Hello,

We build a small gas oven for caravans and need a rack for it, for new ovens and as a spare. We expect 30,000 a year and would like to pay no more than 4 euros each.

The oven is fixed. Its walls are 407 mm apart, each with three ribs standing out 10 mm. Measured from the back wall, a 7 mm thick runner lies from 365.5 to 430.5 mm. A ledge runs the whole depth, its top 15 mm below the runner's top. An anti-tilt rib runs from the back to 285.5 mm, its underside 24 mm above the ledge. The door's inner face is at 445 mm. The burner is along the back wall, so dish bases must stay at least 80 mm from that wall. The wall above the burner is plain steel and may be touched.

The rack must take a 340 x 280 mm roasting tin, and a ramekin with a 60 mm foot must stand steady anywhere in that same area. Leave at least 70% of the area open for hot air.

It carries 5 kg at 250 °C. With that load spread out it should sag no more than 3 mm, pushed home or drawn out. The cook must be able to draw it out at least 140 mm before it stops, and the stop should hold a 50 N pull with the rack loaded. With a 200 mm dish at the front edge it must not slope more than 3 degrees. A sharp pull must not send a tray with 15 mm sides off the back. It should lift out for washing without tools.

Caravans are weighed, so keep it under 0.9 kg. They also stand damp all winter: it must not rust, and the finish must be safe with hot food and ordered to a published standard.

The maker will be a general metal-goods firm with sheet, wire, tube and machining work, several kinds of welding, and outside suppliers for castings, stainless, enamel, paint and plating.

Regards

# The design

**What the oven and the cook ask for**

The dish and food weigh 50 N and the rack about 8 N. There are four load cases: load spread with the rack home, the same at its stop, a 200 mm dish in the middle, and the rack at its stop with that dish at the front edge. I take steel at 250 °C as E = 185 GPa and yield about 250 MPa.

The runners are only 65 mm long and sit at the door. The rear must therefore stand on the ledge, 15 mm lower. I measure forward from the axis of the rack's rear bar.

**Decisions**

1. **Wire grid, not punched sheet.** A flat 1 mm sheet punched 70% open keeps about 121 mm of metal across its width, a second moment of 10 mm⁴, and sags about 12.5 mm. A 2 mm sheet is stiff enough, but 2.1 kg must be bought to leave 0.64 kg. The price aim speaks against that.

2. **Rods run front to back.** Dishes slide along them, and the span is 330 mm. Thirteen rods running sideways would span 398 mm and sag 4.3 mm, against 2.1 mm, both reckoned with free ends.

3. **Fifteen runs at 25 mm pitch.** A 60 mm foot then always has a rod on each side of its centre, within 25 mm. At 30 mm pitch the outer rods could fall exactly at the foot's edge. About 81% of the outline stays open.

4. **Rods of 3 mm wire.** A spread load gives each run 3.3 N and the 2.1 mm sag above. Wire of 2.5 mm would sag 4.4 mm. Wire of 4 mm would add about 225 g and bring the bare wire to 1.05 kg. Under a 200 mm dish, eight rods take 6.25 N each: 3.125 N × 115 mm / 2.65 mm³ = 136 MPa.

5. **Frame of 7 mm wire, 404 mm wide.** At the stop, the front bar takes 35 N of the dish and about 3 N of the rack, and hangs up to 169 mm ahead of the runners. With the dish central, each side wire sees 19 N × 169 mm / 33.7 mm³ = 95 MPa. With the dish hard against one side, that side takes 28 N and sees 140 MPa, which leaves 250 / 140 = 1.8 against yield. Wire of 5 mm would pass yield in both cases. Wire of 6 mm would see 223 MPa in the second and leave only 250 / 223 = 1.12 under a hot dish, where 1.5 is usual. The width leaves 3 mm of side play, of which heating by 230 °C takes at most 1.1 mm.

6. **The stop is a kink in each side wire.** Welded pegs would do the job but add two pieces and two welds. The kinks are centred 75 mm from the rear bar, with 40 degree flanks. They meet the runners' rear ends after about 165 mm and bear on the full slope by 169 mm. At that point the rear bar's axis is still 16 to 20 mm inside the ends of the anti-tilt ribs, so the kinks cannot sit much further back. To remove the rack, the cook lifts the front while drawing, up to about 12 degrees (15 mm of rise, 70 mm from the hooks), and the kinks ride over.

7. **One wire is both guard rail and rear support.** The kinks reach the ledge, but alone they would leave the rear 75 mm overhanging. Hooks are needed at the rear bar, and so is a guard. A single bridge of 6 mm wire does both: its legs pass down inside the rear bar and turn outward under the side wires. The hooks reach as low as the kinks. They leave a 9 mm gap under the frame, so the 7 mm runner passes through as the rack comes out. The rail lies between 7.6 and 13.6 mm above the rods and catches a 15 mm tray side.

8. **Two grid runs continue as a spacer.** A frame reaching the back wall would let dishes over the burner. Instead, runs two and three are one hairpin whose end touches the wall 100.5 mm behind the rear bar's axis. It replaces two rods and adds no separate piece. It is off centre, but the side play lets the rack turn only about half a degree.

9. **Plated carbon steel, not stainless.** All wire is cold-drawn low-carbon C9D, reckoned as S355, the nearest in strength. Stainless costs several times as much per kilogram, and at 0.8 kg the wire alone would take a large share of 4 euros. Enamel would chip where the sides slide on the ribs, and zinc does not belong on a hot food surface. I choose 20 microns of nickel under a thin layer of chromium, ordered to ISO 1456.

**How each wire is made at 30,000 racks a year**

- **Frame:** bent on a CNC wire bender from one 1,460 mm length, of which the butt weld uses up 4 mm. Bends have a 10 mm radius at the wire's middle. The joint is in the front bar, between two rods and away from the sliding sides.
- **Rods:** 390,000 a year, straightened from coil and sheared to 342 mm. After welding they are cropped at a slant and swaged round, so no end stands past the bar's outer face.
- **Loop rod:** the same wire with two right-angle bends. Only its front ends are cropped.
- **Guard rail:** four bends in one plane, with chamfered tips.
- **Joining:** 32 resistance welds in a slotted jig, two per run and two at the guard. Each rod sinks 0.6 mm at its crossings and the guard 1.2 mm. The rods lie on top of the bars, so the load presses their welds together.
- **Bought in:** wire in coil, and the plating as an outside service. There are no bought components.

**Order on the welding jig**

1. Bend and close the frame, dress the joint, and seat it kinks down.
2. Drop in the loop rod and thirteen rods from above. Weld, crop and swage them while nothing stands over the ends.
3. Tilt the guard about 2 degrees and pass one hook, then the other, down between outer rod and side wire. The 7 mm frame leaves a gap of 18.5 mm there, so each hook ends 2.7 mm inside the frame's outer face. Draw it back to the rear bar, gauge the hook gaps and weld.
4. Correct any twist, clean, and plate. Plating comes last so that it covers the welds.
5. Try the rack in a gauge of the oven's ribs and pack it.

**Check against the brief**

- Fit: met. 404 mm between 407 mm walls; the front is 11 mm short of the door.
- Dish bases 80 mm from the back wall: met, 109 mm at the guard's front face.
- Roasting tin: met, with 325 mm from guard to front edge and 353 mm over the outer rods.
- 60 mm foot: met with its centre between the outer rods; beyond them it would lean on the lower side wire.
- Open area 70%: met, about 81%.
- 5 kg at 250 °C: met by hand sum, 140 MPa at worst, with the dish at the front and against one side. The welds are to be tested.
- Sag of 3 mm under spread load: I estimate 2.0 mm pushed home and 2.7 mm at the stop, both to be tested. A 6 mm frame would miss at the stop, at an estimated 3.3 mm. With 2.1 mm of that in the rods, the 7 mm frame gives 2.1 + 1.2 × (6 / 7)⁴ = 2.7 mm. That is close to the limit and rests on the estimated 3.3 mm, so it must be measured on a loaded rack. Tilt comes on top: a load spread from guard to front edge has its middle about 10 mm ahead of the runners, so the rack tips through its 2 mm of play and the front drops 2 × 169 / 160 = 2.1 mm more. Counted as sag, that misses. The buyer must be asked whether it counts; if so, the play above the rear corners must shrink, by an amount to be worked out with the lift-out. Rods of 3.5 mm would be stiffer, but their 105 g would bring the bare wire to 0.93 kg.
- Travel of 140 mm: met, about 165 mm.
- Stop holding 50 N: to be tested. With greasy ribs (friction 0.18) I expect 58 N × tan 50° = 69 N.
- Slope of 3 degrees: to be tested. The 2 mm of free lift over 160 mm gives 0.7 degrees; bending should bring it to about 1.2.
- Tray with 15 mm sides held: met.
- Lifts out without tools: met. At the stop the anti-tilt ribs end 10.7 mm ahead of the hooks and let the front up about 9 degrees: 19 / cos 9° + 10.7 × tan 9° = 20.9 mm, of the 21 mm between hook axis and rib. That lets the kinks ride some 13 mm further, where the ribs allow more than the 12 degrees needed.
- Mass under 0.9 kg: met, about 0.83 kg of wire and 0.02 kg of nickel, 0.85 kg in all. The 7 mm frame takes about 117 g more than one of 6 mm.
- Rust, and the finish's safety with hot food: to be tested. Finish standard: met, ISO 1456.
- Price: not costed; quotes for wire, welding and plating must be set against the 4 euros before release. Carbon steel, the combined guard and hooks, and the bent-in stops serve it.

Weak spots, of which I accept only the second:

- Empty, the stop holds only about 10 to 16 N. A hot ramekin adds little, and a tug could bring both out onto the cook. The kinks' front flanks must be steeper, at an angle to be worked out with the lift-out. A steep flank needs nearly all of the 12 degrees at the stop itself, where the ribs allow 9, so the kinks' place must be worked out with it.
- A 200 mm dish at the front edge, at the stop, lowers the front by an estimated 5 mm, tilt included.
- The loop is a spacer, not a handle for a loaded rack. A 30 N downward knock on its tip gives 30 × 99 / 5.3 = 560 MPa and bends it. This stays open: the loop needs stouter wire, its size to be settled together with the mass and the level of its two runs.

**Kinks too shallow, loop too weak**

The model below still has 40 degree flanks and a loop of 3 mm wire. Both changes hold up release.

design.py (build123d, millimetres) builds the pieces and their assembly, and ends with product, the parts list, where each made piece names the folder of its shop programs. Its other words: bodies: what moves as one, the first standing still; joins: how the copies of a body hold; order: each copy with the way it comes from, and how far; stands: false if it is held, hung or bolted down; mounted: what a wall, door or bench holds; set: formed after fitting; part_of: the larger machine; carries: the load of its use; yearly: how many are made in a year; spec: the ratings, loads, sizes and flows of such a product; turn: leaves its place by turning.

FILE: design.py
"""Chromed wire shelf for a caravan oven. Its rear edge, with guard rail and loop, lies toward -y."""
from math import radians, tan

from build123d import *


# Sizes run to the middle of the wire unless they say otherwise. Each piece has its origin on the rear bar's axis.
FRAME_WIRE = 7
GUARD_WIRE = 6  # guard rail and hooks
ROD_WIRE = 3

# Cross welds: nuggets 2.4 x 3.9 under the rods and 4.8 x 5.3 at the guard rail
SET_DOWN = 0.2  # of the wire's diameter; all of it is drawn in the wire and none in the bar
FLASH = 0.5  # metal squeezed out beside the wire

# Frame
WIDTH = 404  # over the side wires
DEPTH = 330
FRAME_R = 10  # corners and kinks
KINK_Y = 75  # from the rear bar
KINK_DROP = 18  # to where the flanks meet; kinks and hooks reach equally low
KINK_ANGLE = 40
JOINT_X = -8  # butt weld in the front bar, between two rods; drawn flush
UPSET = 4  # wire that the butt weld uses up

# Grid
RUNS = 15
PITCH = 25
CUT_OVERHANG = 6  # past the bar's axis, as laid in the jig
OVERHANG = 1.8  # as cropped after welding
CROP_ANGLE = 35  # off square, sloping down to the bar
SWAGE_R = 0.5
LOOP_RUN = 1  # runs to the left of the loop
LOOP_REACH = 99
LOOP_R = 7

# Guard rail
GUARD_SPAN = 368  # at the welds
GUARD_RISE = 16.5
GUARD_SPLAY = 8  # each leg, outward and down
GUARD_R = 8
HOOK_WIDTH = WIDTH - 5.4  # over the tips, short enough to pass between outer rod and side wire
HOOK_GAP = 9  # clear under the frame: the oven's runner passes through it as the shelf is taken out
TIP_CHAMFER = 0.3  # takes off the burr

SIDE_X = (WIDTH - FRAME_WIRE) / 2
KINK_RUN = KINK_DROP / tan(radians(KINK_ANGLE))
HOOK_DROP = HOOK_GAP + (FRAME_WIRE + GUARD_WIRE) / 2
SPLAY = tan(radians(GUARD_SPLAY))
RUN_X = [(i - (RUNS - 1) / 2) * PITCH for i in range(RUNS)]
ROD_X = RUN_X[:LOOP_RUN] + RUN_X[LOOP_RUN + 2:]
FRAME_Z = HOOK_DROP + GUARD_WIRE / 2
ROD_Z = (FRAME_WIRE + ROD_WIRE) / 2 - SET_DOWN * ROD_WIRE
GUARD_Y = (FRAME_WIRE + GUARD_WIRE) / 2 - SET_DOWN * GUARD_WIRE

# Each wire's middle line, from corner to corner
SIDE = [(DEPTH, 0), (KINK_Y + KINK_RUN, 0), (KINK_Y, -KINK_DROP), (KINK_Y - KINK_RUN, 0), (0, 0)]
FRAME_PATH = [(SIDE_X, y, z) for y, z in SIDE] + [(-SIDE_X, y, z) for y, z in reversed(SIDE)]
ROD_PATH = [(0, -CUT_OVERHANG, ROD_Z), (0, DEPTH + CUT_OVERHANG, ROD_Z)]
LEG = [DEPTH + CUT_OVERHANG, -LOOP_REACH]
LOOP_PATH = [(0, y, ROD_Z) for y in LEG] + [(PITCH, y, ROD_Z) for y in reversed(LEG)]
HOOK = [(HOOK_WIDTH / 2, -HOOK_DROP)] + [(GUARD_SPAN / 2 - SPLAY * z, z) for z in (-HOOK_DROP, GUARD_RISE)]
GUARD_PATH = [(-x, GUARD_Y, z) for x, z in HOOK] + [(x, GUARD_Y, z) for x, z in reversed(HOOK)]


def bent_wire(path, d, radius=0, close=False):
    with BuildPart() as wire:
        with BuildLine() as middle:
            if radius:
                FilletPolyline(path, radius=radius, close=close)
            else:
                Line(path)
        with BuildSketch(Plane(middle.line @ 0, z_dir=middle.line % 0)):
            Circle(d / 2)
        sweep()
    return wire.part


def crop_ends(part, bar_y, out):
    """Shears the grid wire at a slant outside one bar, and swages the cut round."""
    blade = Plane((0, bar_y + out * OVERHANG, ROD_Z), z_dir=(0, out, tan(radians(CROP_ANGLE))))
    split(bisect_by=blade, keep=Keep.BOTTOM)
    fillet(part.faces().filter_by(blade).edges(), SWAGE_R)


def sink_welds(crossings, side, d):
    """At each crossing a collar of flash, and the bar's seat in the wire; side points from bar to wire."""
    with Locations([Vector(at) + Vector(side) * (FRAME_WIRE / 2 - SET_DOWN * d) for at in crossings]):
        Sphere(d / 2 + FLASH)
    with Locations(crossings):
        Cylinder(FRAME_WIRE / 2, 2 * d, rotation=(0, 90, 0), mode=Mode.SUBTRACT)


def make_frame():
    """One ring of wire, with a pull-out stop kinked down in each side."""
    return bent_wire(FRAME_PATH, FRAME_WIRE, FRAME_R, close=True)


def make_rod():
    with BuildPart() as rod:
        add(bent_wire(ROD_PATH, ROD_WIRE))
        crop_ends(rod, 0, -1)
        crop_ends(rod, DEPTH, 1)
        sink_welds([(0, y, 0) for y in (0, DEPTH)], (0, 0, 1), ROD_WIRE)
    return rod.part


def make_loop_rod():
    """A hairpin: two runs of the grid, and the loop behind the rear bar."""
    with BuildPart() as loop:
        add(bent_wire(LOOP_PATH, ROD_WIRE, LOOP_R))
        crop_ends(loop, DEPTH, 1)
        sink_welds([(x, y, 0) for x in (0, PITCH) for y in (0, DEPTH)], (0, 0, 1), ROD_WIRE)
    return loop.part


def make_guard_rail():
    """A bridge that keeps dishes on; its legs turn out under the frame as hooks, which carry the shelf's rear."""
    with BuildPart() as guard:
        add(bent_wire(GUARD_PATH, GUARD_WIRE, GUARD_R))
        chamfer(guard.faces().filter_by(GeomType.PLANE).edges(), TIP_CHAMFER)
        sink_welds([(x * GUARD_SPAN / 2, 0, 0) for x in (-1, 1)], (0, 1, 0), GUARD_WIRE)
    return guard.part


if __name__ == "__main__":
    rod = make_rod()
    assembly = Compound(children=[
        Location((0, 0, FRAME_Z)) * make_frame(),  # Frame-1
        *[Location((x, 0, FRAME_Z)) * rod for x in ROD_X],  # Rod
        Location((RUN_X[LOOP_RUN], 0, FRAME_Z)) * make_loop_rod(),  # Loop rod-1
        Location((0, 0, FRAME_Z)) * make_guard_rail(),  # Guard rail-1
    ])

STEEL = "structural steel S355"
GRID = ["Loop rod-1"] + [f"Rod-{i + 1}" for i in range(len(ROD_X))]
HOOK_SHIFT = HOOK_WIDTH / 2 - (WIDTH / 2 - FRAME_WIRE) + 0.4  # sideways, until a hook's tip clears its side wire

product = {
    "name": "Oven wire shelf",
    "yearly": 30000,
    "pieces": {
        "Frame": {"folder": "frame", "material": STEEL, "finish": "chrome"},
        # Set after fitting: the welder forges them into the bars, and the grid's ends are then cropped and swaged
        "Rod": {"folder": "rod", "material": STEEL, "finish": "chrome", "set": True},
        "Loop rod": {"folder": "loop_rod", "material": STEEL, "finish": "chrome", "set": True},
        "Guard rail": {"folder": "guard_rail", "material": STEEL, "finish": "chrome", "set": True},
    },
    "bodies": {"shelf": ["Frame-1", "Guard rail-1", *GRID]},
    "joins": [[wire, "Frame-1", "weld"] for wire in [*GRID, "Guard rail-1"]],
    "order": [
        {"put": ["Frame-1"]},
        {"put": GRID, "from": [0, 0, 1], "travel": 20},  # dropped into the jig, welded and cropped with nothing above it
        # Tilted: the right hook goes down past the outer rod and under its side wire, then the left; then back to the bar
        {"put": ["Guard rail-1"], "turn": {"at": [10, 0, FRAME_Z], "axis": [0, 1, 0], "angle": 2.2},
         "path": [[0, 20, 0], [HOOK_SHIFT, 0, 1], [0.7, 0, 14], [-2 * HOOK_SHIFT - 0.4, 0, 0], [0, 0, 30]]},
    ],
    "part_of": "caravan gas oven",
    # The shelf is carried at both ends: the straight side wires on runners at the door, hooks and kinks on ledges.
    # Oven walls 407 apart, each with three ribs that stand out 10 (y as with the shelf pushed home)
    # - runner: 7 thick, from y 265 to 330, its top under the side wire
    # - ledge: the whole depth, its top 15 below the runner's
    # - anti-tilt rib: over the rear corner, 24 above the ledge, from the back to y 185
    # Half way out the kinks meet the runners' rear ends and stop the shelf; lifting its front takes them over.
    "stands": False,
    "mounted": ["Frame-1"],  # not fastened: it lies on those ribs and lifts out
    "carries": [{"on": GRID, "newtons": 50}],  # 5 kg of dish and food
    "spec": {"size": [WIDTH, None, None], "grams": 830},
}
